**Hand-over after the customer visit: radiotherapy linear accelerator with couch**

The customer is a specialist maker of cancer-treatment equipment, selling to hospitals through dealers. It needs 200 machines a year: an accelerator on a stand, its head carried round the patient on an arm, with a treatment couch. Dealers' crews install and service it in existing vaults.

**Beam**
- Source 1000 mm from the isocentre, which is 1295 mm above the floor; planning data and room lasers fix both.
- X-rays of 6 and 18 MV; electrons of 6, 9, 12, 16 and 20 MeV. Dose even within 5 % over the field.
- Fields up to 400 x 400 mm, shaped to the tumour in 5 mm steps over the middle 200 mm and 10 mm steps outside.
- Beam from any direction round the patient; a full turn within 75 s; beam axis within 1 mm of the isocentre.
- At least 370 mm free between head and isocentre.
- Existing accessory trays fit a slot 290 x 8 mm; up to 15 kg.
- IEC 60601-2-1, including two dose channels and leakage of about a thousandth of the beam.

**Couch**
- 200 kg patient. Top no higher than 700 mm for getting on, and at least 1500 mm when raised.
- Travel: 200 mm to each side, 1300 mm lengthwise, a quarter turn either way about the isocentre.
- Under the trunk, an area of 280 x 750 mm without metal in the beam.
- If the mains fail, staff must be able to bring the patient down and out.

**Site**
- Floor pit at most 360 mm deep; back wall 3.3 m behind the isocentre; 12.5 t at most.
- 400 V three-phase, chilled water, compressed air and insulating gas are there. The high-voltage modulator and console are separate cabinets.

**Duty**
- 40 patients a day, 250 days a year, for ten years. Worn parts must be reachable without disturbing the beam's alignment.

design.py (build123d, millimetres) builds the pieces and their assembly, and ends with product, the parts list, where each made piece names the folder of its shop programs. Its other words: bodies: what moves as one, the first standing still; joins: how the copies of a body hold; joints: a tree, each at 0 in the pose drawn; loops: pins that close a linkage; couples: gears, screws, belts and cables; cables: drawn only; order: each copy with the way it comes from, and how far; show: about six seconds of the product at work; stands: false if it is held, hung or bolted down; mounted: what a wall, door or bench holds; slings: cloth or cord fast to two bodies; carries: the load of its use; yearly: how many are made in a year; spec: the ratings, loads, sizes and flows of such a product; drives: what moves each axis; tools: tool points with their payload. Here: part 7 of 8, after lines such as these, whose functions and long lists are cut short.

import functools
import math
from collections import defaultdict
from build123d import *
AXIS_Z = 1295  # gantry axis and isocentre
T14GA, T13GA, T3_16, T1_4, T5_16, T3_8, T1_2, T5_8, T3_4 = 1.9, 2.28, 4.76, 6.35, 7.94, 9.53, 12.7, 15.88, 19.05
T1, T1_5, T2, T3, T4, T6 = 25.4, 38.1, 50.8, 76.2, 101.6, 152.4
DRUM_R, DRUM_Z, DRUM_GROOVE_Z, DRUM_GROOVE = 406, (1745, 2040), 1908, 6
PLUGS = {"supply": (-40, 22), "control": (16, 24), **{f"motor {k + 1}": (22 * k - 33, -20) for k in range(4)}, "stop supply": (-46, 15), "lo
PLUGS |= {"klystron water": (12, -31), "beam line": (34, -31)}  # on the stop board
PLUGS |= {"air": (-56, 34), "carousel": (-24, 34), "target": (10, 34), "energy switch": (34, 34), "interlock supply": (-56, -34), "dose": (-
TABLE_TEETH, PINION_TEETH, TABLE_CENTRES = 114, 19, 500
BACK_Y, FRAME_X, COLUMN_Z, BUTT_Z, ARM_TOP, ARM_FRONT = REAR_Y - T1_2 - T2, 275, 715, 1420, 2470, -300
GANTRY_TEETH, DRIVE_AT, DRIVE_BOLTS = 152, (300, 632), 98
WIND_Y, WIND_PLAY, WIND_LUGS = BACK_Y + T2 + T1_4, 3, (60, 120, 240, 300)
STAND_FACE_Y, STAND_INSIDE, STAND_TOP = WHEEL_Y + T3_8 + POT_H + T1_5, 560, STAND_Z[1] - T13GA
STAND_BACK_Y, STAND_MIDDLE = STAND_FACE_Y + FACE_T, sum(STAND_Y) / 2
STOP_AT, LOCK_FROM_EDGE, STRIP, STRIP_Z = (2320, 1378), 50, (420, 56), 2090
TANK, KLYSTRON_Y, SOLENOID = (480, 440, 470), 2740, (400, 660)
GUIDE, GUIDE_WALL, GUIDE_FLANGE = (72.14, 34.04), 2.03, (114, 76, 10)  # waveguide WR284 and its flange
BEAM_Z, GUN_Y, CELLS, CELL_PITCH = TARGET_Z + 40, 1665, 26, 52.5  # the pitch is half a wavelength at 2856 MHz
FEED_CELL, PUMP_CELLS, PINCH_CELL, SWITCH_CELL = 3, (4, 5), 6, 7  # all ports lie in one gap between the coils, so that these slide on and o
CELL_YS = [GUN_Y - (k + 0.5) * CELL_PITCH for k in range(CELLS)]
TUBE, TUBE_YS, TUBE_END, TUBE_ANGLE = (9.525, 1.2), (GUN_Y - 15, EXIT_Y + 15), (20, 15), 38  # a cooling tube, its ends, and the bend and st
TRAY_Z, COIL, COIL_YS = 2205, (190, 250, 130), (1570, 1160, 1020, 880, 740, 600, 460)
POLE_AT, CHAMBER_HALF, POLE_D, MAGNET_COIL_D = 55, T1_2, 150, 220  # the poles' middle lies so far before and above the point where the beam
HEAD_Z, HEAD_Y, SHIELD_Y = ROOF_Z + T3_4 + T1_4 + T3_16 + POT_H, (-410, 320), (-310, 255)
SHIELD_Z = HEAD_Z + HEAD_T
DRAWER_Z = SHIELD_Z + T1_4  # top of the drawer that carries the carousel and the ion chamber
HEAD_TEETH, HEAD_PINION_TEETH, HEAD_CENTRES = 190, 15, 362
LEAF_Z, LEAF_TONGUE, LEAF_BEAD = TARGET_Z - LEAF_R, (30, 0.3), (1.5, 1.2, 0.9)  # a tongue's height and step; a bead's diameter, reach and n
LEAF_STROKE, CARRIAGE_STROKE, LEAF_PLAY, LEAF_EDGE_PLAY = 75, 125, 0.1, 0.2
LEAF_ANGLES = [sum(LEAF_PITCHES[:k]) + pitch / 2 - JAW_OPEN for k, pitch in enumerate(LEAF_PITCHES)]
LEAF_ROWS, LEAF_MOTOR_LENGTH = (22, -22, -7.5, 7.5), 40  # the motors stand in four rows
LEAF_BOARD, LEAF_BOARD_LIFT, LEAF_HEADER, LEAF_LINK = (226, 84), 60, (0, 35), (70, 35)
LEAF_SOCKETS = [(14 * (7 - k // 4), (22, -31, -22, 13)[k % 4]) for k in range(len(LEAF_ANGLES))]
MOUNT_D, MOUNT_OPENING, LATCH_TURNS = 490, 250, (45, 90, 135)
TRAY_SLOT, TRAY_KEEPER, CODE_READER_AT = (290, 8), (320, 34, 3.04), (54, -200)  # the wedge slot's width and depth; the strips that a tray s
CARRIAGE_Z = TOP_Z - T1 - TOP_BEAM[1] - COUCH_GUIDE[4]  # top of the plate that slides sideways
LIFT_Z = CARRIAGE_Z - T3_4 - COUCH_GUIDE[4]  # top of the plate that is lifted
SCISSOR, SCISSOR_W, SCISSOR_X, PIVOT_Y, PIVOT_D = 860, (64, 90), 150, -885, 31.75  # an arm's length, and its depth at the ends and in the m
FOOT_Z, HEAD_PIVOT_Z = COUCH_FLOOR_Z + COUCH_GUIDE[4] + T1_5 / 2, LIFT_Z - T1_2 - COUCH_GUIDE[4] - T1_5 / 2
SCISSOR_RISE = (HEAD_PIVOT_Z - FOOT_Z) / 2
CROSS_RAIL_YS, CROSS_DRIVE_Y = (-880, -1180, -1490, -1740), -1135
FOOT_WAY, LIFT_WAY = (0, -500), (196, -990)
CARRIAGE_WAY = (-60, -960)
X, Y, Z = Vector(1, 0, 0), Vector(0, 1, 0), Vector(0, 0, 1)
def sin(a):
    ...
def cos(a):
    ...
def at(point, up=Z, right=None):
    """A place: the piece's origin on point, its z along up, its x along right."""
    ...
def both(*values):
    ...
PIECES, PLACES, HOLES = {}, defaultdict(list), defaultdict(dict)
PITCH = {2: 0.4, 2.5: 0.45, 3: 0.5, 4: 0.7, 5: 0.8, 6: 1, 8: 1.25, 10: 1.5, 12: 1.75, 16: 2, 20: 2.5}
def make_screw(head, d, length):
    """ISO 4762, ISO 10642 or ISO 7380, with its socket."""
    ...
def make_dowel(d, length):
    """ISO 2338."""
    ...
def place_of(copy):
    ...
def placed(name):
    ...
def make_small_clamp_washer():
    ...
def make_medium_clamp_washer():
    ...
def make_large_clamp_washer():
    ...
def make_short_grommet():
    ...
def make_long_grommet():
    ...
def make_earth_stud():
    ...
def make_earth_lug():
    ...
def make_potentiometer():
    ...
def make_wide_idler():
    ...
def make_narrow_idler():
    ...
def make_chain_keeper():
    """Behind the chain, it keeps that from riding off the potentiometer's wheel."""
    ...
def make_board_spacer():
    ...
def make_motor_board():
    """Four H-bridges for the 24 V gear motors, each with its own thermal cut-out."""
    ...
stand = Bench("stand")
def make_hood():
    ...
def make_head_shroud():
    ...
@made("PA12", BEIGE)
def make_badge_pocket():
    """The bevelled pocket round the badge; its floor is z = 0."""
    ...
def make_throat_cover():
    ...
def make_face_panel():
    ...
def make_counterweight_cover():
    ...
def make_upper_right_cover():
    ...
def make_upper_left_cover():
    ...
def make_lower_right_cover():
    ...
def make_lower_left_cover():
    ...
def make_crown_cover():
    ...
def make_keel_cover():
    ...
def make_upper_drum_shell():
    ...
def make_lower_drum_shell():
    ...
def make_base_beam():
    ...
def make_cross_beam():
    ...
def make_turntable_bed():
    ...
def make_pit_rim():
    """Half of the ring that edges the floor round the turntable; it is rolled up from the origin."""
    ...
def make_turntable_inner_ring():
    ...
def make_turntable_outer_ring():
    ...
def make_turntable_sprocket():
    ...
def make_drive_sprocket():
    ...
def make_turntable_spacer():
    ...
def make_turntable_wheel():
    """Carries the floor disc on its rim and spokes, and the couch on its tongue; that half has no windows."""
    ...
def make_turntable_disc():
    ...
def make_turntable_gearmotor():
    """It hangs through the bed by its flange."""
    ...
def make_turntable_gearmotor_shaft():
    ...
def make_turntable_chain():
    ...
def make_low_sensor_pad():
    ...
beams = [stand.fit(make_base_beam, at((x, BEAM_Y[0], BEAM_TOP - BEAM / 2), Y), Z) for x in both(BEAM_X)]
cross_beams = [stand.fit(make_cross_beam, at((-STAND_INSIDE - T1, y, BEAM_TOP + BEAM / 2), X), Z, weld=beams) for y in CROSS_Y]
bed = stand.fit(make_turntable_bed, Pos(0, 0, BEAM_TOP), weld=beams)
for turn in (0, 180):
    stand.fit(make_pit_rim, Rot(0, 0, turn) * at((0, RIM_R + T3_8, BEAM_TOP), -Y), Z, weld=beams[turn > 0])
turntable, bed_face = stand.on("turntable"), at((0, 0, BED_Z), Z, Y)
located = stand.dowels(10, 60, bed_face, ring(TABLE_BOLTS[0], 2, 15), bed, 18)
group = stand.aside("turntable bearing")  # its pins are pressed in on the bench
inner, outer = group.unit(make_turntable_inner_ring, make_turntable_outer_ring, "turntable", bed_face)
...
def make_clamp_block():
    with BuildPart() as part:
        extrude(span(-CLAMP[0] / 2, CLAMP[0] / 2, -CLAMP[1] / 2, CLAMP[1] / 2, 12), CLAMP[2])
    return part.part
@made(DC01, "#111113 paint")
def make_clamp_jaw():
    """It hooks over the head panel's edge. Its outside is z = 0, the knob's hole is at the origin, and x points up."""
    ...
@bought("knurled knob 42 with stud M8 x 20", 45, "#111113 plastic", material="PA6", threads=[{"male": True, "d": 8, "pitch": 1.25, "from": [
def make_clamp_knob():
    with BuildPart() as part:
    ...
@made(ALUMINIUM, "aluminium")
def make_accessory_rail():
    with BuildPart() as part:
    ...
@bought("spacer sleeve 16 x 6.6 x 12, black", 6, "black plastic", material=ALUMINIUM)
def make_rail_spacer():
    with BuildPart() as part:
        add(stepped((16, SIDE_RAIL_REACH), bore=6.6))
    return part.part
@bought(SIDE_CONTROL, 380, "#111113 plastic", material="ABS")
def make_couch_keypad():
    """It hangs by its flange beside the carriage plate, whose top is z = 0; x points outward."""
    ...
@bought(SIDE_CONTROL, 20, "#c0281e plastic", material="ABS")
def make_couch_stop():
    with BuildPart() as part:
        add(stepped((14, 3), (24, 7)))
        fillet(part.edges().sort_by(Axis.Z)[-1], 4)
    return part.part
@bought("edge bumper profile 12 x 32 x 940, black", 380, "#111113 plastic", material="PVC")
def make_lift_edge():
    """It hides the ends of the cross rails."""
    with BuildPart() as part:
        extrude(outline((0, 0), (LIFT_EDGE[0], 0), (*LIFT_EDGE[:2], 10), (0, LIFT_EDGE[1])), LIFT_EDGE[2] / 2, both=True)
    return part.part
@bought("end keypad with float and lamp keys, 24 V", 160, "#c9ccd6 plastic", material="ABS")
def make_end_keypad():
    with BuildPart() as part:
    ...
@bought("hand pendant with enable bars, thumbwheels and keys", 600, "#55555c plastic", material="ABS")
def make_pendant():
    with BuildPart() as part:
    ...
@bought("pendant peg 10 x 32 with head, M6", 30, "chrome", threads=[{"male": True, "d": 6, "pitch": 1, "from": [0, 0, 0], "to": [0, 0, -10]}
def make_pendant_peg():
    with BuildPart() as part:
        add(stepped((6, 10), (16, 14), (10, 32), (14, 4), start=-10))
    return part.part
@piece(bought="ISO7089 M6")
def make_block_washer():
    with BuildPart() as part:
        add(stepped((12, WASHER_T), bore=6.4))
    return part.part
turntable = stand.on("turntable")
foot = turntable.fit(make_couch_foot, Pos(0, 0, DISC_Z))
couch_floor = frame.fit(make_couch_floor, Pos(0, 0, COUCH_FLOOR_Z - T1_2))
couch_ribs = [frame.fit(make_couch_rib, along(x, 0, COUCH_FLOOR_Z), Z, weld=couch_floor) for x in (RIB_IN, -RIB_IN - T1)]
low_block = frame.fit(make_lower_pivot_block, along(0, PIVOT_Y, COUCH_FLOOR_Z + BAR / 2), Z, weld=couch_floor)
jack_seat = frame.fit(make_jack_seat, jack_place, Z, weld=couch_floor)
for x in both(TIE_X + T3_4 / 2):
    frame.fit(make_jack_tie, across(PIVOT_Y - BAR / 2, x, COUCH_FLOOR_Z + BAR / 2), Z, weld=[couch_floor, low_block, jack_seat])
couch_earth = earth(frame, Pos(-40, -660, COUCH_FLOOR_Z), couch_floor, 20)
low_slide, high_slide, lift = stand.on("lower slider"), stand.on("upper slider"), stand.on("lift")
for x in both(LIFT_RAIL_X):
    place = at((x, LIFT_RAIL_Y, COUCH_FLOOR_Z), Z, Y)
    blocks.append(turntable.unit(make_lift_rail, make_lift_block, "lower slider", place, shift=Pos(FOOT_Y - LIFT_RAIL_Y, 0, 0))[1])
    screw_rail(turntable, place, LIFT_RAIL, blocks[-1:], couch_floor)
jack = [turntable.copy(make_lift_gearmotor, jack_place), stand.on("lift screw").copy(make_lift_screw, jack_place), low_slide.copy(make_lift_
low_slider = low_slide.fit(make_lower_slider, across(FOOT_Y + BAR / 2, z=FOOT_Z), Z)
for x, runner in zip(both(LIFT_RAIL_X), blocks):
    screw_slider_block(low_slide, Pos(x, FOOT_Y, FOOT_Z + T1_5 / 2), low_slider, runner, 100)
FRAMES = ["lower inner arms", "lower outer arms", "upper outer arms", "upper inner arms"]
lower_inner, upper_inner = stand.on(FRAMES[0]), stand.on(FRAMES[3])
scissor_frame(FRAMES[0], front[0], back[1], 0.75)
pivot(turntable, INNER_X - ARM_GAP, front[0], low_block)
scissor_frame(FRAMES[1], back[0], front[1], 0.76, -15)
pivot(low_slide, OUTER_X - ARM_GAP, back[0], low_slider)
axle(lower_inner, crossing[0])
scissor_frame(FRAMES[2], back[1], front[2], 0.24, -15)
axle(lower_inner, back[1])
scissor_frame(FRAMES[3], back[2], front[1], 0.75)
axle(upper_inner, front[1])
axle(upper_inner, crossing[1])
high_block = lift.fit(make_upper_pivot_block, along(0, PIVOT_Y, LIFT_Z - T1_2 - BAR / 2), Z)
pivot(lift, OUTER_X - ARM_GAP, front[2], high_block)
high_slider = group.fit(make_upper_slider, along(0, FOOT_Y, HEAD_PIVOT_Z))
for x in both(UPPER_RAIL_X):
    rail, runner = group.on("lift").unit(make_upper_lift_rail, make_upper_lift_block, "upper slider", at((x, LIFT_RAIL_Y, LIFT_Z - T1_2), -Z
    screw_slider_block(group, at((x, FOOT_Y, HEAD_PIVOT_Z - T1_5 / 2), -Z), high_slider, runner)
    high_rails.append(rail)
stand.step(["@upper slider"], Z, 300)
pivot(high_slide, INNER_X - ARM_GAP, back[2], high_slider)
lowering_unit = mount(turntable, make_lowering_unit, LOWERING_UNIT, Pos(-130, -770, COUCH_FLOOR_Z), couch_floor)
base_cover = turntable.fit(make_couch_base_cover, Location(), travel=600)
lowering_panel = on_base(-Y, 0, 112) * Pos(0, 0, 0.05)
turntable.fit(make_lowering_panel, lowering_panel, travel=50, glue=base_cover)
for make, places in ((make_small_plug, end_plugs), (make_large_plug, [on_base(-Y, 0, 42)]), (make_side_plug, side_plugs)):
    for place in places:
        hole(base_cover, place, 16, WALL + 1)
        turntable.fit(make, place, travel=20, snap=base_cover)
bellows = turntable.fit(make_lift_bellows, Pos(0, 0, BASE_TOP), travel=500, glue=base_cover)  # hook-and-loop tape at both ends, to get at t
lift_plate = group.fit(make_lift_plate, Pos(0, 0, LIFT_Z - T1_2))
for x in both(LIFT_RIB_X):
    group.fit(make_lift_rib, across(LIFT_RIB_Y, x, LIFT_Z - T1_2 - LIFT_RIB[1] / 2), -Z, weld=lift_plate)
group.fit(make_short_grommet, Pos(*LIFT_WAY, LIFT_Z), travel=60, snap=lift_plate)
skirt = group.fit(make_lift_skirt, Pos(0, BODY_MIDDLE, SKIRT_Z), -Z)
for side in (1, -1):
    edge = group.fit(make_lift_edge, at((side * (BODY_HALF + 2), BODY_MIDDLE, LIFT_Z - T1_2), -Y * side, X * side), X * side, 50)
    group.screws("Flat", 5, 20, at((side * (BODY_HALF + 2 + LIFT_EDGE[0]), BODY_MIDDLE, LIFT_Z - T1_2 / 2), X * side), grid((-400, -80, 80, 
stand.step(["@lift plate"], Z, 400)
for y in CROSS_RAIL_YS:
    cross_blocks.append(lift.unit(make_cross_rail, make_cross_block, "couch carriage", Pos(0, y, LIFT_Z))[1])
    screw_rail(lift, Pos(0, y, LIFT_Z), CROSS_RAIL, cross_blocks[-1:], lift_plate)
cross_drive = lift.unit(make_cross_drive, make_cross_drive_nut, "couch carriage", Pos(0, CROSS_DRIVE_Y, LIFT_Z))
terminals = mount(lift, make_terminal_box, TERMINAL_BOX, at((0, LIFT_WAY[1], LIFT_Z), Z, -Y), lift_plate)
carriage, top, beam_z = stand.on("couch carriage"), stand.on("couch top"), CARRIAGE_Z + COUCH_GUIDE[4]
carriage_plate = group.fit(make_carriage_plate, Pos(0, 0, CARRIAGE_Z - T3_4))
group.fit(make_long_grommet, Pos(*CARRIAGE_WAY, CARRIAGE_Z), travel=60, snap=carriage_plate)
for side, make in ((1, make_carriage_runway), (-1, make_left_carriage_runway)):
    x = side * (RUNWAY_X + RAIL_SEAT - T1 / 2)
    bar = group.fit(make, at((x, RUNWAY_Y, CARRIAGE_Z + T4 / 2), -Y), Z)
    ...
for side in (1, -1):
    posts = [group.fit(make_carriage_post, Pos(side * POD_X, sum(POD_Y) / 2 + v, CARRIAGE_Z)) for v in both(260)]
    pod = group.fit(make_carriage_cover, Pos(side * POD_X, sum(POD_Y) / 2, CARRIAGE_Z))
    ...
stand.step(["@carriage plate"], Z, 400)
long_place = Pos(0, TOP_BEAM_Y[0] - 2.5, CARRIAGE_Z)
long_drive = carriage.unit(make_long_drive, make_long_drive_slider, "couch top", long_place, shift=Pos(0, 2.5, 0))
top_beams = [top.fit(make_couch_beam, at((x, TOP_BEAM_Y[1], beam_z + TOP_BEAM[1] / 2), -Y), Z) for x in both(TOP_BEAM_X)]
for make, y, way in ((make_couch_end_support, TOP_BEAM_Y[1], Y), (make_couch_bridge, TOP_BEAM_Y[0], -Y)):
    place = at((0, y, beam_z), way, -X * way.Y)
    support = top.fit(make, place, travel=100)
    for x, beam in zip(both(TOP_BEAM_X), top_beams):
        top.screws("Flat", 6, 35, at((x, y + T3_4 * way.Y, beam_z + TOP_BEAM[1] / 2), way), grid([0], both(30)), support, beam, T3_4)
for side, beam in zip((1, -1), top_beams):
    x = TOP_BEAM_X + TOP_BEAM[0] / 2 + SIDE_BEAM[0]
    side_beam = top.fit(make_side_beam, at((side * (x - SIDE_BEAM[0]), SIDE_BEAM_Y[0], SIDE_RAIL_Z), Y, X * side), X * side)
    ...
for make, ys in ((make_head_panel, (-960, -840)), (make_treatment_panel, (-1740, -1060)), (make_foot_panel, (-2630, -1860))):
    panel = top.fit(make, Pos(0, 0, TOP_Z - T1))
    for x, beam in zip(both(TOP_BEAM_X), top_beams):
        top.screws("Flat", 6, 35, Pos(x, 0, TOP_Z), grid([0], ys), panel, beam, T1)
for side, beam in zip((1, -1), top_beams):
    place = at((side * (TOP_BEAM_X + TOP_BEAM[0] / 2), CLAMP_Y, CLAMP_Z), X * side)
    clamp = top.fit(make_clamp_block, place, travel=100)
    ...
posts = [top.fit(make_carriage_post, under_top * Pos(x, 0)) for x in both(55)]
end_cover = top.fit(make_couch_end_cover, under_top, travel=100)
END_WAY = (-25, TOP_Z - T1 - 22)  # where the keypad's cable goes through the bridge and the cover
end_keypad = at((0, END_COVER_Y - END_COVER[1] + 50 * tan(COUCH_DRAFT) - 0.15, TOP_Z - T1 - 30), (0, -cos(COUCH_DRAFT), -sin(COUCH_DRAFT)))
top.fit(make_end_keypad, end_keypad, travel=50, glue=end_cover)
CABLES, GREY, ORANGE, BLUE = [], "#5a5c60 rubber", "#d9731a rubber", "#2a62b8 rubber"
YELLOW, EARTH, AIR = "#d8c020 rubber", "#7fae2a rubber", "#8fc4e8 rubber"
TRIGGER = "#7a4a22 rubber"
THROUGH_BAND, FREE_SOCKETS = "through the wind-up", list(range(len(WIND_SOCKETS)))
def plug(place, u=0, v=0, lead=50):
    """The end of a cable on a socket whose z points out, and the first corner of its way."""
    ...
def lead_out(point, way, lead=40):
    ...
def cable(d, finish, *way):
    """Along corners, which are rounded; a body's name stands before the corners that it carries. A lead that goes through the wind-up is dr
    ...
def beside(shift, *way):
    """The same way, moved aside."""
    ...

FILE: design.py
def on_board(face, name, lead=36):
    return plug(face * Pos(*PLUGS[name], 12), lead=lead)


def into(points):
    return points[::-1]


def stand_cables():
    black, rear = "black rubber", STAND_BACK_Y + 150
    cable(14, black, "stand", *plug(inlet, 12, lead=200), (170, 2448, 70), (170, 2448, 2060), (-436, 2448, 2060), (-436, 2223, 2060), plug(contactor, -16)[0])
    cable(20, "#b02020 rubber", "stand", *plug(inlet, -12, lead=110), (432, 2538, 325), (432, 2740, 325), (TANK[0] / 2 + 30, 2740, 325))
    cable(8, black, "stand", *plug(contactor, -4, lead=80), (-424, rear, 2138), (-424, rear, 1810), (-404, 2218, 1810), plug(motor_supply, -14)[0])
    cable(6, black, "stand", *plug(contactor, 5), (-415, rear, 2168), (-74, rear, 2100), (-74, rear, 1830), *into(plug(control_supply, -14)))
    cable(6, black, "stand", *plug(contactor, 12, lead=30), (-408, 2370, 2188), (-408, 2370, 600), (-408, 2370, T1 + 432))
    for k, amplifier in enumerate(amplifiers):
        y = rear + 20 + 12 * k
        cable(8, ORANGE, "stand", *plug(motor_supply, 10 * k - 4, lead=40 + 14 * k), (10 * k - 394, y, 1843 - 14 * k), (10 * k - 394, y, 2075 - 12 * k), (plug(amplifier, -14)[0].X, y, 2130), *into(plug(amplifier, -14, lead=63)))
    cable(10, ORANGE, "stand", *plug(amplifiers[0], 0, lead=130), (185, 2300, 2063), (185, 2300, 800), (300, 2690, 800), (300, 2690, DRIVE_AT[1]), (300, STAND_BACK_Y + 440, DRIVE_AT[1]))
    cable(8, GREY, "stand", *plug(rf_driver, lead=68), (180, 2680, 1680), (140, 2740, 1600), (140, 2740, 1230), (75, 2740, 1230))
    cable(6, black, "stand", *plug(contactor, 18, lead=22), (-402, 2560, 2196), (150, 2560, 1850), (150, 2665, 1785), plug(rf_driver, -15)[0])
    cable(6, black, "stand", *plug(contactor, -10, 5, 40), (-540, 2253, 2178), (-540, 2290, 1690), *into(plug(stop_supply, -12, lead=45)))
    cable(4, GREY, "stand", *plug(stop_supply, 12, lead=30), (-470, 2240, 1660), *into(on_board(stop_board, "stop supply")))
    console = lambda u: [*plug(inlet, u, -5, 170 + u), (215 + u, 2478 - u, 65), (215 + u, 2400 + u, 900)]
    cable(4, YELLOW, "stand", *console(-4), (211, 2396, 1530), (-440, 2330, 1530), *into(on_board(stop_board, "start", 90)))
    cable(6, GREY, "stand", *console(4), (180, 2404, 1700), (180, 2404, 2120), (363, 2250, 2120), *into(plug(amplifiers[0], -17, 5, 50)))
    for a, b in zip(amplifiers, amplifiers[1:]):
        cable(6, GREY, "stand", *plug(a, -8, -5, 35), *into(plug(b, 18, -5, 35)))
    cable(6, GREY, "stand", *console(-12), (-300, 2388, 900), *into(on_board(couch_board, "control", 60)))
    cable(8, black, "stand", *plug(inlet, -18, 5, 70), (438, 2578, 560), (300, 2560, 850), (130, KLYSTRON_Y - 160, 850), (111, KLYSTRON_Y - 148, 850))
    cable(5, EARTH, "stand", *plug(inlet, -18, -5, 50), (470, 2575, 50), stand_earths[0])
    for door, (fixed, moving, slack) in door_earths.items():
        middle = (fixed.X + moving.X) / 2
        cable(3, EARTH, "stand", fixed, Vector(middle, fixed.Y, fixed.Z + 15) + slack, door, Vector(middle, moving.Y, moving.Z - 15) + slack, moving)
    cable(4, GREY, "stand", *on_board(stop_board, "coil", 110), (-494, 2300, 2150), (-450, 2223, 2150), plug(contactor, -19, 5)[0])
    cable(4, GREY, "stand", *plug(control_supply, 2, lead=30), (-58, 2300, 1853), (-58, 2300, 2440), (FAN_AT[0], FAN_AT[1], 2440), (*FAN_AT, STAND_TOP - 38))
    cable(6, GREY, "stand", *plug(control_supply, 9, lead=110), (-360, 2225, 1700), *into(on_board(couch_board, "supply")))
    for side, button in zip((1, -1), stop_buttons):  # tied along the frame to the hinge, where it hangs in a loop, and back along the door
        door, row, z = f"{'right' if side > 0 else 'left'} front door", 1480 + 12 * side, STOP_AT[1]
        fixed = [(-440, 2260, row), (side * 500, 2260, row), (side * 590, 2260, row), (side * 590, 2075, row), (side * 590, 2075, z - 110)]
        moving = [(side * 612, 2025, z - 110), (side * 612, 2025, z), (side * 612, 2270, z), (side * 550, 2270, z), (side * 550, STOP_AT[0], z), (button * Pos(0, 0, -40)).position]
        cable(4, YELLOW, "stand", *on_board(stop_board, "loop", 70 + 5 * side), *fixed, door, *moving)
    cable(6, GREY, "stand", *console(-16), (192, 2384, 1700), (192, 2384, 1790), (170, 2690, 1800), *into(plug(rf_driver, 15, 4, 30)))
    cable(5, TRIGGER, "stand", *console(-20), (186, 2380, 1700), (186, 2380, 1770), (165, 2696, 1778), *into(plug(rf_driver, 8, -5, 40)))
    cable(4, YELLOW, "stand", *on_board(stop_board, "klystron water", 125), (-470, 2500, 1450), (-450, 2770, 1300), *into(plug(flow_switch * Pos(0, 0, FLOW_SWITCH[1] + 30), lead=40)))
    cable(4, YELLOW, "stand", *console(-8), (207, 2392, 1545), (-400, 2330, 1545), *into(on_board(stop_board, "permit", 100)))
    interlock = lambda k: [*on_board(stop_board, "interlock", 50 + 6 * k), (-440, 2240 + 6 * k, 1420)]
    for k, place in enumerate(door_switches):
        start, side = (place * Pos(0, -12, 9)).position, math.copysign(1, place.position.X)
        cable(4, YELLOW, "stand", start, start - Z * 90, (side * 520, start.Y, start.Z - 90), (side * 520, 2240 + 6 * k, 1090), (-440, 2240 + 6 * k, 1090), *into(interlock(k)))
    cable(4, YELLOW, "stand", *interlock(4), (-150, CIRCULATOR_Y + CIRCULATOR / 2, AXIS_Z), (-50, CIRCULATOR_Y + CIRCULATOR / 2, AXIS_Z))
    cable(4, YELLOW, "stand", *interlock(5), *wind_up(-140, 122), (-260, 1700, 1700), (-260, 1740, 2130), (-200, BACK_Y - 18, 2136), (manifolds[1] * Pos(0, MANIFOLD[1] / 2 + 24, 18)).position)
    for k, place in enumerate(gantry_pots):
        start = (place * at((12, 0, 16), X)).position
        cable(4, GREY, "stand", start, (place * Pos(40, 0, 16)).position, (start.X + 60 * (-1) ** k, 2085, 335), (145 + 10 * k, 2085, 335), (145 + 10 * k, 2270, 335), (145 + 10 * k, 2270, 2090), (390 + 6 * k, 2213, 2090), plug(amplifiers[0], 10 + 6 * k)[0])


def couch_cables():
    """Down into the pit, up through the turntable's middle, and along the scissor arms."""
    pit = lambda x: [(x, 2330, 1000), (x, 2330, -230), (x, 700, -230)]
    cable(10, ORANGE, "stand", *plug(amplifiers[1], 4, lead=100), (124, 2330, 2093), *pit(124), (0, 640, -245), (0, TABLE_CENTRES + 60, -245))
    for k, place in enumerate(table_pots):
        side = -1 if place.position.X < 0 else 1
        cable(4, GREY, "stand", *plug(amplifiers[1], 13 + 5 * k, lead=80), (133 + 5 * k, 2345, 2113), (133 + 5 * k, 2345, -200), (side * 250, 900, -200), (side * 330, 600, -190), (side * 330, 440, -190), (side * 330, 440, -110), (place * Pos(45, 0, 16)).position, (place * Pos(12, 0, 16)).position)
    rise = lambda x: [(100 + x, 200, -230), "turntable", (x, -150, -25), (x, -500, -25), (x, -500, 40)]
    cable(10, ORANGE, "stand", *plug(amplifiers[2], 4, lead=120), (106, 2330, 2073), *pit(106), *rise(12), (12, -650, 40), (218, -700, 34), (218, -1130, 34), (112, -1130, 34), (112, -1090, 120), (30, -1090, 120))
    cable(5, EARTH, "stand", stand_earths[1], (60, 2335, 80), (98, 2345, 80), (98, 2345, -215), (98, 700, -215), (98, 200, -215), "turntable", (0, -150, -12), (0, -490, -12), (0, -490, 45), (-40, -620, 45), couch_earth)
    cable(4, GREY, "stand", *plug(control_supply, -4, lead=130), (-64, 2300, 1650), (116, 2322, 1560), (116, 2322, -215), (116, 700, -215), (92, 200, -215), "turntable", (-6, -150, -40), (-6, -510, -40), (-6, -510, 60), (-115, -640, 60), plug(lowering_unit, 15)[0])
    cable(8, ORANGE, "turntable", *plug(lowering_unit), (-218, -700, 32), (-218, -1130, 32), (-112, -1130, 32), (-112, -1090, 116), (-30, -1090, 116))
    cable(4, GREY, "turntable", *plug(lowering_unit, -15, lead=35), (-226, -690, 27), (-226, -1810, 27), (-60, -1825, 110), (lowering_panel * Pos(-60, 0)).position)
    x, knee, lift_hole = 215, FOOT_Z + SCISSOR_RISE, Vector(*LIFT_WAY, 0)
    arms = [(-12, -665, 52), (x, -740, 52), (x, PIVOT_Y, FOOT_Z + 40), FRAMES[0], (x, FOOT_Y - 50, knee - 35), FRAMES[2], (x, FOOT_Y - 50, knee + 35), (x, -1100, HEAD_PIVOT_Z - 70), "lift"]
    trunk = [(90, 2330, 700), (90, 2330, -230), (90, 700, -230), *rise(-12), *arms, lift_hole + Vector(5, 0, LIFT_Z - 80), lift_hole + Vector(5, 0, LIFT_Z + 16)]
    cable(8, GREY, "stand", *on_board(couch_board, "motor 1"), (90, 2250, 780), *trunk, plug(terminals)[0] + Z * 3)
    cable(4, GREY, "stand", *on_board(couch_board, "motor 2"), (82, 2258, 780), *beside((0, 7, 0), *trunk), plug(terminals, -7)[0] + Z * 3)
    cable(4, YELLOW, "stand", *on_board(stop_board, "loop", 85), (-420, 2300, 1450), (-420, 2300, 860), (90, 2300, 860), *beside((0, -7, 0), *trunk), plug(terminals, 7)[0] + Z * 3)
    climb = [*beside((0, 14, 0), *arms[1:]), lift_hole + Vector(12, -14, LIFT_Z - 80), lift_hole + Vector(7, -7, LIFT_Z - 30), lift_hole + Vector(7, -7, LIFT_Z + 20)]
    cable(6, ORANGE, "turntable", *plug(lowering_unit, 8, 5, 24), (-20, -689, 64), (x, -689, 64), *climb, plug(terminals, 12, -4)[0])
    level = LIFT_Z + 12  # between the lift plate and the carriage
    cable(6, GREY, "lift", *plug(terminals, 16, lead=40), (74, -1075, level), (-110, -1075, level), (-130, CROSS_DRIVE_Y + 34, LIFT_Z + 16), (-CROSS_STROKE / 2 + 80, CROSS_DRIVE_Y + 34, LIFT_Z + 16))
    slack = lambda u: ["lift", *plug(terminals, -u, lead=2 * u + 20), (3 * u + 54, -925, level), "couch carriage", (-260, -925, level), (-260, CARRIAGE_WAY[1], level)]
    cable(6, GREY, *slack(17), (*CARRIAGE_WAY, level), (*CARRIAGE_WAY, CARRIAGE_Z + 30), *into(plug(long_place * at((0, LONG_DRIVE_LENGTH + 200, 30), Y), lead=25)))
    (x, high), low = END_WAY, CARRIAGE_Z + 10  # a rolling loop between the drive and a runway
    loop = [(-88, -1010, low), (-88, -1825, low), (-52, -1825, low), (-52, -1720, low), (-52, -1720, high), (x, -1800, high)]
    cable(4, GREY, *slack(8), (CARRIAGE_WAY[0] - 8, CARRIAGE_WAY[1], level), (CARRIAGE_WAY[0] - 8, CARRIAGE_WAY[1], low), *loop, "couch top", (x, END_COVER_Y, high), (end_keypad * Pos(x, 0)).position)
    under, in_pod = CARRIAGE_Z - T3_4 - 11, lambda side, v: [(side * POD_X, KEYPAD_Y + v, CARRIAGE_Z - T3_4)]
    clip, tied = CARRIAGE_WAY[0] - 30, CARRIAGE_Z - T3_4 - 4  # this lead shares the loop of the other two, and is tied under the carriage from there
    cable(4, YELLOW, *slack(12), (clip, CARRIAGE_WAY[1], level), (clip, KEYPAD_Y + 4, tied), (-200, KEYPAD_Y + 4, tied), (-POD_X, KEYPAD_Y + 4, under), *in_pod(-1, 4))
    cable(4, YELLOW, "couch carriage", *into(in_pod(-1, -4)), (-POD_X, KEYPAD_Y - 4, under), (-200, -1075, under), (200, -1075, under), (POD_X, KEYPAD_Y - 4, under), *in_pod(1, -4))
    for k, side in enumerate((1, -1), 1):  # each pendant's cord hangs in a loop from the carriage
        foot = (place_of(f"Pendant-{k}") * Pos(0, -290, 15)).position
        hanging = [foot, foot - Z * 50, (side * 160, foot.Y, foot.Z - 50), (side * 160, foot.Y, under - 3), (side * 200, CORD_Y, under - 3), (side * POD_X, CORD_Y, under - 9)]
        cable(6, "black rubber", "couch carriage", *hanging, (side * POD_X, CORD_Y, CARRIAGE_Z + 25), (side * (POD_X + 22), CORD_Y + 35, CORD_Z + 15), (side * (POD_X + 22), POD_Y[1] - 80, CORD_Z), (side * POD_X, POD_Y[1] - 45, CORD_Z), (side * POD_X, POD_Y[1] + 4, CORD_Z))


def wind_up(x, z):
    """Round the rotary joint to the next free socket of the wind-up's fixed bulkhead, and on from its mate on the moving one."""
    k = FREE_SOCKETS.pop(0)
    (x0, z0), (x1, z1), y = bulkhead_spot(0, *WIND_SOCKETS[k]), bulkhead_spot(1, *WIND_SOCKETS[k]), 2235 + 8 * (k % 4)
    over = [(x, y, AXIS_Z + z), (x1 - 20, y, AXIS_Z + z)] if z > 0 else []
    return [*over, (x1, y, AXIS_Z + z1), (x1, SIDE_WALL_Y + 12, AXIS_Z + z1), THROUGH_BAND, "gantry", (x0, WIND_Y - 12, AXIS_Z + z0), (x0, 1730 - 8 * (k % 4), AXIS_Z + z0)]


def on_focus(side, y):
    way = Vector(side * cos(20), 0, sin(20))
    return lead_out(Vector(0, y, BEAM_Z) + way * (COIL[1] / 2), way, 35)


def on_magnet(side, angle):
    return lead_out((side * 32, ORBIT[0] + MAGNET_COIL_D / 2 * cos(angle), ORBIT[1] + MAGNET_COIL_D / 2 * sin(angle)), Y, 125)

def gantry_cables():
    black, top = "black rubber", ARM_TOP + 8
    gun, coils, pumps, leaves, dose = (boxes[make] for make in (make_gun_driver, make_coil_supply, make_pump_supply, make_leaf_controller, make_dose_amplifier))
    cable(12, black, "stand", *plug(contactor, 0, -6, 105), (-30, 2290, 2040), (-30, 2290, 1500), *wind_up(-30, 160), (100, 1680, 1830), (368, 1680, 1830), (368, 1604, 1830), plug(gun, 14)[0])
    cable(12, GREY, "stand", *plug(control_supply, 16, lead=60), (-44, 2240, 1700), *wind_up(-70, 150), (-150, 1680, 1830), (-368, 1680, 1830), (-368, 1604, 1830), plug(leaves, -14)[0])
    for side, upper, lower in ((1, gun, coils), (1, coils, pumps), (-1, leaves, dose)):
        a, b = plug(upper, 4 * side, lead=35), plug(lower, 14 * side, lead=35)
        cable(6, black if side > 0 else GREY, "gantry", *a, a[1] + X * (85 * side), b[1] + X * (85 * side), *into(b))
    cable(6, GREY, "stand", *plug(inlet, 4, 5, 130), (232, 2500, 75), (232, 2370, 1000), (150, 2330, 1500), (-100, 2300, 1470), *wind_up(-100, 135), (-170, 1690, 1845), (-378, 1690, 1845), (-378, 1596, 1845), plug(leaves, -19, 5)[0])
    cable(5, EARTH, "stand", stand_earths[2], (-150, 2260, 1600), *wind_up(-125, 115), (-150, 1770, 1620), gantry_earth)
    inward = lambda side, y, z, x: [(side * 368, y, z), (side * x, y, z)]
    cable(10, "#b02020 rubber", "gantry", *plug(gun, -12, lead=200), *inward(1, 1500, 1950, 255), (245, 1470, 2290), (245, 1740, 2400), (60, 1780, BEAM_Z), (60, 1855, BEAM_Z), (0, 1855, BEAM_Z), (0, GUN_Y + T3_4 + 107, BEAM_Z))
    for k, cell in enumerate(PUMP_CELLS):
        x, side = 485 + 10 * k, (-1) ** cell
        cable(5, "#b02020 rubber", "gantry", *plug(pumps, -10 * k, lead=50 + 10 * k), (x, 1590 - 10 * k, 1037 + 10 * k), (x, 1480, 2040 + 10 * k), (245, 1480 - 12 * k, 2040 + 10 * k), *[(225, 1530, 2060), (-245, 1530, 2060)] * (side < 0), (side * 245, 1460, 2100), (side * 245, 1460, 2270), (side * 258, CELL_YS[cell], 2280), (side * 258, CELL_YS[cell], BEAM_Z), (side * (PORT_X + PUMP_H), CELL_YS[cell], BEAM_Z))
    cable(10, black, "gantry", *plug(coils, -14, lead=80), (465, 1560, 1417), (465, 1540, 1990), (225, 1540, 1990), (215, 1490, 2250), *into(lead_out((COIL[1] / 2, COIL_YS[0], BEAM_Z), X, 50)))
    for a, b in zip(COIL_YS, COIL_YS[1:]):
        cable(8, black, "gantry", *on_focus(-1, a - 30), *into(on_focus(-1, b + 30)))
    for side in (1, -1):
        cable(8, black, "gantry", *on_focus(side, COIL_YS[-1] - 40), (side * 110, 235, 2420), *into(on_magnet(side, 18)))
    cable(4, black, "gantry", *lead_out((-COIL[1] / 2, COIL_YS[-1] - 45, BEAM_Z), -X, 25), (-100, 240, 2320), (-70, 205, 2320), (-42, 205, 2320))
    to_switch = [(478, 1594, 1430), (478, 1600, 2075), (240, 1600, 2075), (240, 1420, 2100), *[(x, CELL_YS[SWITCH_CELL], z) for x, z in ((10, 2100), (10, 2235), (-150, 2260), (-150, BEAM_Z - 20))]]
    to_target = [(488, 1600, 1440), (488, 1610, 2088), (250, 1610, 2088), (250, 1500, 2120), (250, 1500, 2240), (255, 300, 2240), (150, 262, 2300), (90, 176, 2280), (10, 176, 2280), (10, 166, 2280)]
    to_carousel = lambda u: [(27, 1300, 2110 + u), (27, 420, 2110 + u), (27, 350, 2176 + u), (26, 190, 2176 + u), (68, 120, 2174 + u), (70, 30, 2174 + u), (70, -60, 2174 + u)]
    interlock = lambda name, drop: [*on_board(interlock_board, name, 60), (PLUGS[name][0], BACK_Y - 160, 1960 + drop)]
    for k in range(2):  # out and in
        cable(4, AIR, "gantry", *plug(coils, 4, 5 - 5 * k, 90), *beside((-5 * k, 0, -5 * k), *to_switch[:-1]), Vector(to_switch[-1]) - X * (5 * k))
    cable(4, AIR, "gantry", *plug(coils, 9, 5, 100), *to_target)
    cable(4, AIR, "gantry", *plug(coils, 18, 5, 110), (498, 1610, 1450), (498, 1620, 2100), (225, 1620, 2100), (200, 1400, 2110), *to_carousel(0), (45, -95, 2174))
    cable(4, YELLOW, "gantry", *interlock("energy switch", 110), (90, 1500, 2080), *beside((-10, 0, -10), *to_switch[3:-1]), Vector(to_switch[-1]) - X * 10)
    cable(4, YELLOW, "gantry", *interlock("target", 130), (200, 1600, 2100), *beside((-5, 0, 5), *to_target[3:]))
    cable(4, YELLOW, "gantry", *interlock("carousel", 100), (120, 1500, 2085), (120, 1380, 2104), *to_carousel(-6), (70, -125, 2168), (45, -125, 2168))
    cable(3, YELLOW, "gantry", (45, -140, 2168), (70, -150, 2168), (70, -262, 2161), (-35, -262, 2161), *into(plug(port_switch * at((19, 0, 8), X), lead=25)))
    cable(4, YELLOW, "gantry", *interlock("air", 60), (250, 1660, 2000), (455, 1660, 2000), (455, 1660, 1400), *into(plug(coils, -18, -5, 45)))
    cable(6, YELLOW, "gantry", *interlock("gun", -70), (250, 1640, 1880), (378, 1640, 1880), *into(plug(gun, 18, -5, 70)))
    for name, u in (("dose", -17), ("interlock supply", 19)):
        cable(4, YELLOW, "gantry", *interlock(name, -50 - u), (-250, 1640, 1900 - u), (-458, 1640, 1900 - u), (-458, 1640, 1420), *into(plug(dose, u, 5, 50)))
    cable(4, YELLOW, "stand", *on_board(stop_board, "beam line", 135), (-300, 2300, 1440), *wind_up(-155, 112), (-60, 1700, 1700), *into(interlock("beam permit", -90)))
    for finish, u, (x, z) in ((GREY, 6, (30, 160)), (TRIGGER, -4, (60, 150))):  # the data link and the trigger
        cable(6 if finish == GREY else 5, finish, "stand", *plug(inlet, u + 8, -5, 112 + u), (240 + u, 2520, 70), (174 + u, 2440, 480), (174 + u, 2420, 800), (190 + u, 2380, 1000), (170 + u, 2330, 1480), (x, 2300, 1470), *wind_up(x, z), (130, 1690, 1852 + u), (388, 1690, 1852 + u), (388, 1590 + u, 1852 + u), plug(gun, u, 6)[0])
    for upper, lower in ((gun, coils), (coils, pumps)):
        a, b = plug(upper, -19, -5, 25), plug(lower, -19, 5, 25)
        cable(5, GREY, "gantry", *a, a[1] + X * 75, b[1] + X * 75, *into(b))
    cable(5, GREY, "gantry", *plug(dose, -14, -5, 40), (-448, 1655, 1400), (-448, 1655, 1930), (-250, 1655, 1930), (250, 1670, 1905), (358, 1670, 1905), *into(plug(gun, -6, -6, 80)))
    for k, (z, way) in enumerate(zip(COUPLER_PORTS, ((90, 135), (115, 125)))):  # forward and reflected
        start = plug(coupler_place * at((0, GUIDE[1] / 2 + 28, z), Y), lead=50)
        cable(5, TRIGGER, "stand", *plug(rf_driver, -8 + 5 * k, 5, 50 + 8 * k), (150 - 8 * k, 2600, 1660), (way[0], 2330, 1470), *wind_up(*way), (-90, 1700, AXIS_Z + 150 + 8 * k), (-90, 1800, AXIS_Z + 150 + 8 * k), *into(start))
    under_tray = lambda x, z=2130: [(-250, 1500 - x, z - 80), (x, 1300, z - 30), (x, 420, z), (x, 350, 2168)]
    # The drawer's leads and air hose end in plugs; the bight under the tray pays out as it is drawn
    cable(5, GREY, "gantry", *plug(dose, -8, lead=60), (-470, 1598, 1397), (-470, 1520, 2050), *under_tray(-22), (-24, 190, 2166), (0, 110, DRAWER_Z + 12), (0, 82, DRAWER_Z + 12))
    cable(5, GREY, "gantry", *plug(dose, 4, lead=75), (-480, 1586, 1412), (-480, 1590, 1060), *into(on_board(head_board, "supply", 60)))
    cable(5, GREY, "gantry", *plug(dose, 14, -6, 90), (-492, 1576, 1427), (-492, 1576, 1060), *into(on_board(head_board, "control", 75)))
    cable(4, GREY, "gantry", *plug(leaves, 8, lead=90), (-200, 1582, 1800), (-150, 1200, 1227), *into(on_board(readout_board, "readout")))
    cable(4, GREY, "gantry", *on_board(head_board, "motor 4", 170), (-510, 1560, 1950), (-250, 1560, 1950), (-60, 1300, 2060), *into(lead_out(INDICATOR_ENDS[1], Y, 60)))
    cable(6, GREY, "gantry", *on_board(head_board, "motor 1", 150), (-495, 1700, 1750), (-440, 1700, 2200), (-330, 1700, 2440), (-322, 1650, top), (-294, 1550, top), (-294, -90, top), (-150, -340, top), (0, -HEAD_CENTRES, 2420), (0, -HEAD_CENTRES, SHIELD_Z + 202))
    cable(4, GREY, "gantry", *on_board(head_board, "motor 3", 160), (-500, 1480, 2020), *under_tray(22, 2120), (24, 190, 2166), (72, 120, 2164), (76, 30, 2164), (76, -215, 2166), (30, -250, DRAWER_Z + 12), (30, -227, DRAWER_Z + 12))
    for side, place in zip((1, -1), sorted(head_pots, key=lambda place: -place.position.X)):
        cable(4, GREY, "gantry", (side * 22, -HEAD_CENTRES, SHIELD_Z + 192), (side * 215, -385, SHIELD_Z + 100), (side * 215, -385, HEAD_Z - 16), (place * Pos(36, 0, 16)).position, (place * Pos(12, 0, 16)).position)
    for k, (turn, bank, upper, lower) in enumerate(((0, "right", 0, 90), (180, "left", 180, -90))):
        p, side, board = lambda *point: Vector(point).rotate(Axis.Z, turn), 1 - 2 * k, collimator_boards[k]
        head = lambda x: [*plug(leaves, 1 - x / 2, 5 - 10 * k, 160 + x), (-368, 1500 - x, 1900 + x + 20 * k), (-250, 1500 - x, 1900 + x + 20 * k), (x, 1300, 2085 + 14 * k), (x, 430, 2120 + 12 * k)]
        for x, finish in ((7, GREY), (-7, "#b8b8b0 rubber")):  # down to the cable wrap
            cable(7, finish, "gantry", *head(x), (x, 350, 2168 + 14 * k), (x, HEAD_WAY[1] + 9 - 18 * k, 2168 + 14 * k), (x, HEAD_WAY[1] + 9 - 18 * k, HEAD_Z))
        from_wrap = lambda u, v, z: [p(ROOF_WAY[0] + u, ROOF_WAY[1] + v, HEAD_Z - 16), p(ROOF_WAY[0] + u, ROOF_WAY[1] + v, z)]
        on_leaf_board = lambda spot, height=9: plug(leaf_boards[bank] * Pos(*spot, height), lead=8)
        loop = lambda y: [p(300, 70, 1950), p(250, y, 1915), p(250, y, 1875), f"{bank} bank", p(365, y, 1875), p(365, y, 1847), p(301, y, 1847)]  # it rolls as the bank goes in
        cable(7, GREY, "collimator", *from_wrap(0, 8, 1990), p(262, 100, 1990), p(262, 262, 1975), *into(on_board(board, "supply")))
        for d, u, spot in ((7, 0, LEAF_HEADER), (4, -9, LEAF_LINK)):
            cable(d, "#b8b8b0 rubber", "collimator", *from_wrap(u, -8, 1980 + u), p(250, 84, 1980 + u), *loop(-spot[0]), *into(on_leaf_board(spot)))
        for seat, socket in zip(leaf_seats[bank], LEAF_SOCKETS):
            cable(2, GREY, f"{bank} bank", (seat * Pos(0, 0, LEAF_MOTOR_LENGTH)).position, on_leaf_board(socket, 4)[0])
        for place, edge in zip(barriers[bank], (1, -1)):
            start = (place * Pos(0, 0, 8)).position - Z * 5
            cable(2, GREY, f"{bank} bank", start, start - Z * 22, *[p(x, edge * y, LEAF_Z - 24) for x, y in ((97, 120), (270, 120), (303, 98))], *into(on_leaf_board((-LEAF_LINK[0], LEAF_LINK[1]), 7)))
        cable(4, GREY, "collimator", *on_board(board, "motor 1"), p(250, 230, 1985), p(250, -72, END_WALL_WAY_Z + 6), p(200, -72, END_WALL_WAY_Z + 6), *into(plug(jaw_motors[upper], lead=30)))
        cable(4, GREY, "collimator", *on_board(board, "motor 2", 60), p(80, 215, 1880), *into(plug(jaw_motors[lower], lead=40)))
        cable(4, GREY, "collimator", *on_board(board, "motor 3", 48), p(290, 200, 1950), p(345, 128, 1860), *into(plug(bank_motors[bank], lead=28)))
        for angle, u in zip(LATCH_TURNS, (-8, 0, 8)):
            end = plug(board * Pos(*PLUGS["control"], 12), u)
            cable(4, GREY, "collimator", *lead_out(p((MOUNT_D / 2 - 2) * cos(angle), (MOUNT_D / 2 - 2) * sin(angle), DRUM_Z[0] - 0.5), Z, 30), (end[0].X, 1.06 * end[0].Y, 1810), *into(end))
        tails = [plug(Rot(0, 0, turn) * Pos(0, 0, DRUM_GROOVE_Z) * on_inset(*spot) * at((0, 0, -STEM[1]), -Z), lead=12) for _, spot in INSET_UNITS]
        for a, b in zip(tails, tails[1:]):  # one harness, from plug to plug
            cable(2, GREY, "collimator", *a, *into(b))
        cable(4, GREY, "collimator", *tails[-1], p(350, 150, 1935), p(296, 205, 1960), *into(plug(board * Pos(*PLUGS["control"], 12), 12)))
    for x in both(CODE_READER_AT[0]):
        board = min(collimator_boards, key=lambda board: board.position.Y)
        end = plug(board * Pos(*PLUGS["control"], 12), x / 14)
        cable(4, GREY, "collimator", *lead_out((x, CODE_READER_AT[1], DRUM_Z[0] - T3_4), Z, 48), (x, -245, 1785), (end[0].X, 1.06 * end[0].Y, 1810), *into(end))
    cable(4, GREY, "collimator", *on_board(collimator_boards[0], "motor 4", 24), (290, 215, 1985), (310, 60, 1975), (290, 0, 2000), (262, 0, LAMP_FOOT_Z + 7), (LAMP_X + 10, 0, LAMP_FOOT_Z + 10))


def hoses():
    pump, tank = lambda x: lead_out((x - 415, 2275, T1 + 72), -Y, 60), lambda x: lead_out((x - 415, 2600, T1 + 645), Z, 80)
    trunk = lambda side: plug(manifolds[side < 0] * at((0, -MANIFOLD[1] / 2 - 20, MANIFOLD[0] / 2), -Y))

    def branch(side, k):
        """From an outlet of the supply (side 1) or return manifold, up on to the tray."""
        start, x = plug(manifolds[side < 0] * Pos(0, OUTLETS[k], MANIFOLD[0] + 24), lead=18), side * (146 + 18 * k)
        return [*start, (x, start[1].Y, start[1].Z), (x, start[1].Y, TRAY_Z + 35)]

    cable(14, BLUE, "stand", (-415, 2465, T1 + 72), (-415, 2510, T1 + 72))
    cable(14, BLUE, "stand", *pump(7), (-300, 2260, 1000), (60, 2260, 1000), *wind_up(60, -160), (200, 1700, 1300), (200, 1740, 1720), *into(trunk(1)))
    cable(14, BLUE, "stand", *tank(7), (-300, 2300, 1000), (-60, 2300, 1000), *wind_up(-60, -160), (-200, 1700, 1300), (-200, 1740, 1720), *into(trunk(-1)))
    for side, ends in zip((1, -1), tube_ends):  # out along one tube and back along the other, so that the cells are evenly warm
        cable(12, BLUE, "gantry", *branch(side, 0), (side * 146, 1690, BEAM_Z + side * 75), *into(plug(ends[0], lead=35)))
    cable(12, BLUE, "gantry", *plug(tube_ends[0][1], lead=35), *[(x, TUBE_YS[1], BEAM_Z + z) for x, z in ((60, 115), (-125, 100), (-125, -55))], *into(plug(tube_ends[1][1], lead=30)))
    cable(12, BLUE, "gantry", *branch(1, 1), (175, 1680, 2390), *into(on_focus(1, COIL_YS[0] + 40)))
    for a, b in zip(COIL_YS, COIL_YS[1:]):
        cable(12, BLUE, "gantry", *on_focus(1, a - 15), *into(on_focus(1, b + 40)))
    cable(12, BLUE, "gantry", *branch(-1, 1), (-164, COIL_YS[-1] + 70, TRAY_Z + 35), *into(on_focus(-1, COIL_YS[-1] - 15)))
    for side, elbow in zip((1, -1), target_elbows):
        cable(12, BLUE, "gantry", *branch(side, 2), (side * 182, 300, TRAY_Z + 35), (side * 150, 250, 2440), *into(on_magnet(side, 28)))
        lane = [(side * 200, 300, TRAY_Z + 35), (side * 150, 262, 2310), (side * 85, 174, 2293), (side * 40, 168, 2293), (side * 40, 95, 2290)]
        cable(6, BLUE, "gantry", *branch(side, 3), *lane, "target", *into(lead_out((elbow * Pos(18, 0, 7.5)).position, Y, 20)))
    cable(12, BLUE, "gantry", *on_magnet(1, 38), *into(on_magnet(-1, 38)))
    side_x, load = SOLENOID[0] / 2 - 15, Vector(0, CIRCULATOR_Y + CIRCULATOR / 2, AXIS_Z + CIRCULATOR / 2 + 280)
    cable(14, BLUE, "stand", *pump(-7), (-280, 2250, 300), (-265, 2480, 600), *into(lead_out((-side_x, KLYSTRON_Y, 600), -X, 80)))
    cable(14, BLUE, "stand", *lead_out((-side_x, KLYSTRON_Y, 1050), -X, 80), *into(lead_out((-95, KLYSTRON_Y, 1450), -X, 170)))
    cable(14, BLUE, "stand", *lead_out((-95, KLYSTRON_Y, 1600), -X, 60), (-155, 2600, load.Z), *into(lead_out(load + Y * 40, Y, 45)))
    tail = lambda end: plug(flow_switch * at((end * FLOW_SWITCH[2] / 2, 0, FLOW_SWITCH[1] / 2), X * end), lead=60)
    cable(14, BLUE, "stand", *lead_out(load - X * 40, -X, 60), (-422, 2700, 1600), (-500, 2885, 1400), *into(tail(1)))
    cable(14, BLUE, "stand", *tail(-1), (-422, 2600, 1100), *into(tank(-7)))
    for k, u in enumerate((-8, 8)):
        cable(14, "#303234 rubber", "stand", *plug(inlet, u, -1, 90 + 20 * k), (300, 2495, 110 + 20 * k), (-262, 2495, 110 + 20 * k), *into(lead_out((-360 - 30 * k, 2530, 300), -Y, 40)))
    cable(6, AIR, "stand", *plug(inlet, 0, 5, 150), (195, 2470, 75), (195, 2470, 1050), (20, 2290, 1050), *wind_up(20, -165), (150, 1620, 1820), (445, 1620, 1820), (470, 1590, 1400), *into(plug(boxes[make_coil_supply], -5, lead=60)))
    cable(6, "#b8b8b0 rubber", "stand", *plug(inlet, 18, 5, 140), (205, 2485, 75), (205, 2485, AXIS_Z), (50, 2485, AXIS_Z))


stand_cables()
couch_cables()
gantry_cables()
hoses()

# ---------------------------------------------------------------- the machine at work

OVAL = {name: round(LEAF_STROKE * (1 - 0.75 * math.sqrt(max(0, 1 - (a / 7) ** 2))), 1) for names in LEAVES.values() for name, a in zip(names, LEAF_ANGLES)}
SHOW = [
    {"move": {"couch lift": 560}, "seconds": 1.5},
    {"move": {"couch lengthwise": 900, "couch sideways": 60}, "seconds": 1.2},
    {"move": {"collimator": 90, "carousel": 36, "right bank": 24, "left bank": 24, **dict.fromkeys(JAW_NAMES.values(), 4), **OVAL}, "seconds": 1},
    {"move": {"gantry": -120}, "seconds": 1.5},
    {"move": {"gantry": 120}, "seconds": 2.5},
    {"move": {"gantry": 30, "turntable": -45, "collimator": 0}, "seconds": 1.5},
]

def listed(name):
    """A piece's entry; a bought unit lists the tapped holes that screws go into."""
    tapped = [h for h in HOLES[name].values() if h["tap"] and "bought" in PIECES[name]]
    threads = [{"male": False, "d": h["d"], "pitch": PITCH[h["d"]], "from": list(h["at"]), "to": list(h["at"] + h["along"] * h["depth"])} for h in tapped]
    return {**PIECES[name], "threads": PIECES[name].get("threads", []) + threads} if threads else PIECES[name]


if __name__ == "__main__":
    assembly = Compound(children=[
        *[place * make_small_clamp_washer() for place in placed("Small clamp washer")],  # Small clamp washer
        *[place * make_medium_clamp_washer() for place in placed("Medium clamp washer")],  # Medium clamp washer
        *[place * make_large_clamp_washer() for place in placed("Large clamp washer")],  # Large clamp washer
        *[place * make_short_grommet() for place in placed("Short grommet")],  # Short grommet
        *[place * make_long_grommet() for place in placed("Long grommet")],  # Long grommet
        *[place * make_earth_stud() for place in placed("Earth stud")],  # Earth stud
        *[place * make_earth_lug() for place in placed("Earth lug")],  # Earth lug
        *[place * make_potentiometer() for place in placed("Potentiometer")],  # Potentiometer
        *[place * make_wide_idler() for place in placed("Wide idler")],  # Wide idler
        *[place * make_narrow_idler() for place in placed("Narrow idler")],  # Narrow idler
        *[place * make_chain_keeper() for place in placed("Chain keeper")],  # Chain keeper
        *[place * make_board_spacer() for place in placed("Board spacer")],  # Board spacer
        *[place * make_motor_board() for place in placed("Motor board")],  # Motor board
        *[place * make_hood() for place in placed("Hood")],  # Hood
        *[place * make_head_shroud() for place in placed("Head shroud")],  # Head shroud
        *[place * make_throat_cover() for place in placed("Throat cover")],  # Throat cover
        *[place * make_face_panel() for place in placed("Face panel")],  # Face panel
        *[place * make_counterweight_cover() for place in placed("Counterweight cover")],  # Counterweight cover
        *[place * make_upper_right_cover() for place in placed("Upper right cover")],  # Upper right cover
        *[place * make_upper_left_cover() for place in placed("Upper left cover")],  # Upper left cover
        *[place * make_lower_right_cover() for place in placed("Lower right cover")],  # Lower right cover
        *[place * make_lower_left_cover() for place in placed("Lower left cover")],  # Lower left cover
        *[place * make_crown_cover() for place in placed("Crown cover")],  # Crown cover
        *[place * make_keel_cover() for place in placed("Keel cover")],  # Keel cover
        *[place * make_upper_drum_shell() for place in placed("Upper drum shell")],  # Upper drum shell
        *[place * make_lower_drum_shell() for place in placed("Lower drum shell")],  # Lower drum shell
        *[place * make_base_beam() for place in placed("Base beam")],  # Base beam
        *[place * make_cross_beam() for place in placed("Cross beam")],  # Cross beam
        *[place * make_turntable_bed() for place in placed("Turntable bed")],  # Turntable bed
        *[place * make_pit_rim() for place in placed("Pit rim")],  # Pit rim
        *[place * make_turntable_inner_ring() for place in placed("Turntable inner ring")],  # Turntable inner ring
        *[place * make_turntable_outer_ring() for place in placed("Turntable outer ring")],  # Turntable outer ring
        *[place * make_turntable_sprocket() for place in placed("Turntable sprocket")],  # Turntable sprocket
        *[place * make_drive_sprocket() for place in placed("Drive sprocket")],  # Drive sprocket
        *[place * make_turntable_spacer() for place in placed("Turntable spacer")],  # Turntable spacer
        *[place * make_turntable_wheel() for place in placed("Turntable wheel")],  # Turntable wheel
        *[place * make_turntable_disc() for place in placed("Turntable disc")],  # Turntable disc
        *[place * make_turntable_gearmotor() for place in placed("Turntable gearmotor")],  # Turntable gearmotor
        *[place * make_turntable_gearmotor_shaft() for place in placed("Turntable gearmotor shaft")],  # Turntable gearmotor shaft
        *[place * make_turntable_chain() for place in placed("Turntable chain")],  # Turntable chain
        *[place * make_low_sensor_pad() for place in placed("Low sensor pad")],  # Low sensor pad
        *[place * make_screw("Cap", 8, 30) for place in placed("Cap screw M8x30")],  # Cap screw M8x30
        *[place * make_dowel(10, 60) for place in placed("Dowel 10x60")],  # Dowel 10x60
        *[place * make_screw("Cap", 10, 20) for place in placed("Cap screw M10x20")],  # Cap screw M10x20
        *[place * make_screw("Cap", 6, 30) for place in placed("Cap screw M6x30")],  # Cap screw M6x30
        *[place * make_screw("Cap", 4, 12) for place in placed("Cap screw M4x12")],  # Cap screw M4x12
        *[place * make_screw("Cap", 5, 70) for place in placed("Cap screw M5x70")],  # Cap screw M5x70
        *[place * make_screw("Flat", 12, 100) for place in placed("Flat screw M12x100")],  # Flat screw M12x100
        *[place * make_stand_foot() for place in placed("Stand foot")],  # Stand foot
        *[place * make_stand_shim() for place in placed("Stand shim")],  # Stand shim
        *[place * make_stand_face() for place in placed("Stand face")],  # Stand face
        *[place * make_stand_side() for place in placed("Stand side")],  # Stand side
        *[place * make_stand_tie() for place in placed("Stand tie")],  # Stand tie
        *[place * make_stand_shelf() for place in placed("Stand shelf")],  # Stand shelf
        *[place * make_front_panel() for place in placed("Front panel")],  # Front panel
        *[place * make_rear_panel() for place in placed("Rear panel")],  # Rear panel
        *[place * make_stand_roof() for place in placed("Stand roof")],  # Stand roof
        *[place * make_roof_fan() for place in placed("Roof fan")],  # Roof fan
        *[place * make_right_front_door() for place in placed("Right front door")],  # Right front door
        *[place * make_left_front_door() for place in placed("Left front door")],  # Left front door
        *[place * make_rear_door() for place in placed("Rear door")],  # Rear door
        *[place * make_door_strip() for place in placed("Door strip")],  # Door strip
        *[place * make_hinge_frame_leaf() for place in placed("Hinge frame leaf")],  # Hinge frame leaf
        *[place * make_hinge_door_leaf() for place in placed("Hinge door leaf")],  # Hinge door leaf
        *[place * make_lock_barrel() for place in placed("Lock barrel")],  # Lock barrel
        *[place * make_lock_plug() for place in placed("Lock plug")],  # Lock plug
        *[place * make_lock_cam() for place in placed("Lock cam")],  # Lock cam
        *[place * make_panel_nut() for place in placed("Panel nut")],  # Panel nut
        *[place * make_stop_button() for place in placed("Stop button")],  # Stop button
        *[place * make_door_switch() for place in placed("Door switch")],  # Door switch
        *[place * make_door_magnet() for place in placed("Door magnet")],  # Door magnet
        *[place * make_main_outer_ring() for place in placed("Main outer ring")],  # Main outer ring
        *[place * make_main_inner_ring() for place in placed("Main inner ring")],  # Main inner ring
        *[place * make_gantry_sprocket() for place in placed("Gantry sprocket")],  # Gantry sprocket
        *[place * make_gantry_chain() for place in placed("Gantry chain")],  # Gantry chain
        *[place * make_high_sensor_pad() for place in placed("High sensor pad")],  # High sensor pad
        *[place * make_gantry_gearmotor() for place in placed("Gantry gearmotor")],  # Gantry gearmotor
        *[place * make_gantry_gearmotor_shaft() for place in placed("Gantry gearmotor shaft")],  # Gantry gearmotor shaft
        *[place * make_pulse_tank() for place in placed("Pulse tank")],  # Pulse tank
        *[place * make_klystron_solenoid() for place in placed("Klystron solenoid")],  # Klystron solenoid
        *[place * make_klystron() for place in placed("Klystron")],  # Klystron
        *[place * make_flexible_waveguide() for place in placed("Flexible waveguide")],  # Flexible waveguide
        *[place * make_circulator() for place in placed("Circulator")],  # Circulator
        *[place * make_water_load() for place in placed("Water load")],  # Water load
        *[place * make_joint_bridge() for place in placed("Joint bridge")],  # Joint bridge
        *[place * make_rotary_joint_stator() for place in placed("Rotary joint stator")],  # Rotary joint stator
        *[place * make_rotary_joint_rotor() for place in placed("Rotary joint rotor")],  # Rotary joint rotor
        *[place * make_water_pump() for place in placed("Water pump")],  # Water pump
        *[place * make_water_tank() for place in placed("Water tank")],  # Water tank
        *[place * make_klystron_flow_switch() for place in placed("Klystron flow switch")],  # Klystron flow switch
        *[place * make_servo_amplifier() for place in placed("Servo amplifier")],  # Servo amplifier
        *[place * make_motor_supply() for place in placed("Motor supply")],  # Motor supply
        *[place * make_control_supply() for place in placed("Control supply")],  # Control supply
        *[place * make_stop_supply() for place in placed("Stop supply")],  # Stop supply
        *[place * make_main_contactor() for place in placed("Main contactor")],  # Main contactor
        *[place * make_microwave_driver() for place in placed("Microwave driver")],  # Microwave driver
        *[place * make_inlet_box() for place in placed("Inlet box")],  # Inlet box
        *[place * make_stop_board() for place in placed("Stop board")],  # Stop board
        *[place * make_screw("Cap", 6, 20) for place in placed("Cap screw M6x20")],  # Cap screw M6x20
        *[place * make_screw("Cap", 12, 55) for place in placed("Cap screw M12x55")],  # Cap screw M12x55
        *[place * make_screw("Cap", 16, 70) for place in placed("Cap screw M16x70")],  # Cap screw M16x70
        *[place * make_dowel(16, 60) for place in placed("Dowel 16x60")],  # Dowel 16x60
        *[place * make_screw("Cap", 12, 30) for place in placed("Cap screw M12x30")],  # Cap screw M12x30
        *[place * make_screw("Cap", 10, 70) for place in placed("Cap screw M10x70")],  # Cap screw M10x70
        *[place * make_screw("Button", 6, 12) for place in placed("Button screw M6x12")],  # Button screw M6x12
        *[place * make_screw("Cap", 8, 25) for place in placed("Cap screw M8x25")],  # Cap screw M8x25
        *[place * make_screw("Cap", 5, 12) for place in placed("Cap screw M5x12")],  # Cap screw M5x12
        *[place * make_screw("Cap", 3, 20) for place in placed("Cap screw M3x20")],  # Cap screw M3x20
        *[place * make_screw("Cap", 10, 40) for place in placed("Cap screw M10x40")],  # Cap screw M10x40
        *[place * make_screw("Button", 5, 12) for place in placed("Button screw M5x12")],  # Button screw M5x12
        *[place * make_gantry_back() for place in placed("Gantry back")],  # Gantry back
        *[place * make_gantry_neck() for place in placed("Gantry neck")],  # Gantry neck
        *[place * make_gantry_column() for place in placed("Gantry column")],  # Gantry column
        *[place * make_gantry_arm() for place in placed("Gantry arm")],  # Gantry arm
        *[place * make_tray_ledge() for place in placed("Tray ledge")],  # Tray ledge
        *[place * make_arm_web() for place in placed("Arm web")],  # Arm web
        *[place * make_column_tie() for place in placed("Column tie")],  # Column tie
        *[place * make_head_plate() for place in placed("Head plate")],  # Head plate
        *[place * make_nose_bracket() for place in placed("Nose bracket")],  # Nose bracket
        *[place * make_crown_rib() for place in placed("Crown rib")],  # Crown rib
        *[place * make_hump_rib() for place in placed("Hump rib")],  # Hump rib
        *[place * make_flank_rib() for place in placed("Flank rib")],  # Flank rib
        *[place * make_gantry_rear_plate() for place in placed("Gantry rear plate")],  # Gantry rear plate
        *[place * make_counterweight() for place in placed("Counterweight")],  # Counterweight
        *[place * make_front_weight() for place in placed("Front weight")],  # Front weight
        *[place * make_trim_plate() for place in placed("Trim plate")],  # Trim plate
        *[place * make_keel_rib() for place in placed("Keel rib")],  # Keel rib
        *[place * make_bulge_bracket() for place in placed("Bulge bracket")],  # Bulge bracket
        *[place * make_weight_rod() for place in placed("Weight rod")],  # Weight rod
        *[place * make_weight_washer() for place in placed("Weight washer")],  # Weight washer
        *[place * make_weight_nut() for place in placed("Weight nut")],  # Weight nut
        *[place * make_screw("Cap", 16, 240) for place in placed("Cap screw M16x240")],  # Cap screw M16x240
        *[place * make_guide_cell() for place in placed("Guide cell")],  # Guide cell
        *[place * make_first_feed_cell() for place in placed("First feed cell")],  # First feed cell
        *[place * make_second_feed_cell() for place in placed("Second feed cell")],  # Second feed cell
        *[place * make_side_cavity() for place in placed("Side cavity")],  # Side cavity
        *[place * make_ported_side_cavity() for place in placed("Ported side cavity")],  # Ported side cavity
        *[place * make_tuning_post() for place in placed("Tuning post")],  # Tuning post
        *[place * make_port_block() for place in placed("Port block")],  # Port block
        *[place * make_vacuum_gasket() for place in placed("Vacuum gasket")],  # Vacuum gasket
        *[place * make_port_gasket() for place in placed("Port gasket")],  # Port gasket
        *[place * make_port_flange() for place in placed("Port flange")],  # Port flange
        *[place * make_cooling_tube() for place in placed("Cooling tube")],  # Cooling tube
        *[place * make_guide_flange() for place in placed("Guide flange")],  # Guide flange
        *[place * make_pipe_flange() for place in placed("Pipe flange")],  # Pipe flange
        *[place * make_beam_pipe() for place in placed("Beam pipe")],  # Beam pipe
        *[place * make_right_chamber_half() for place in placed("Right chamber half")],  # Right chamber half
        *[place * make_left_chamber_half() for place in placed("Left chamber half")],  # Left chamber half
        *[place * make_energy_slit() for place in placed("Energy slit")],  # Energy slit
        *[place * make_exit_window() for place in placed("Exit window")],  # Exit window
        *[place * make_electron_gun() for place in placed("Electron gun")],  # Electron gun
        *[place * make_focus_coil() for place in placed("Focus coil")],  # Focus coil
        *[place * make_steering_coil() for place in placed("Steering coil")],  # Steering coil
        *[place * make_ion_pump() for place in placed("Ion pump")],  # Ion pump
        *[place * make_pinch_off_tube() for place in placed("Pinch off tube")],  # Pinch off tube
        *[place * make_microwave_window() for place in placed("Microwave window")],  # Microwave window
        *[place * make_directional_coupler() for place in placed("Directional coupler")],  # Directional coupler
        *[place * make_feed_waveguide() for place in placed("Feed waveguide")],  # Feed waveguide
        *[place * make_switch_actuator() for place in placed("Switch actuator")],  # Switch actuator
        *[place * make_switch_stem() for place in placed("Switch stem")],  # Switch stem
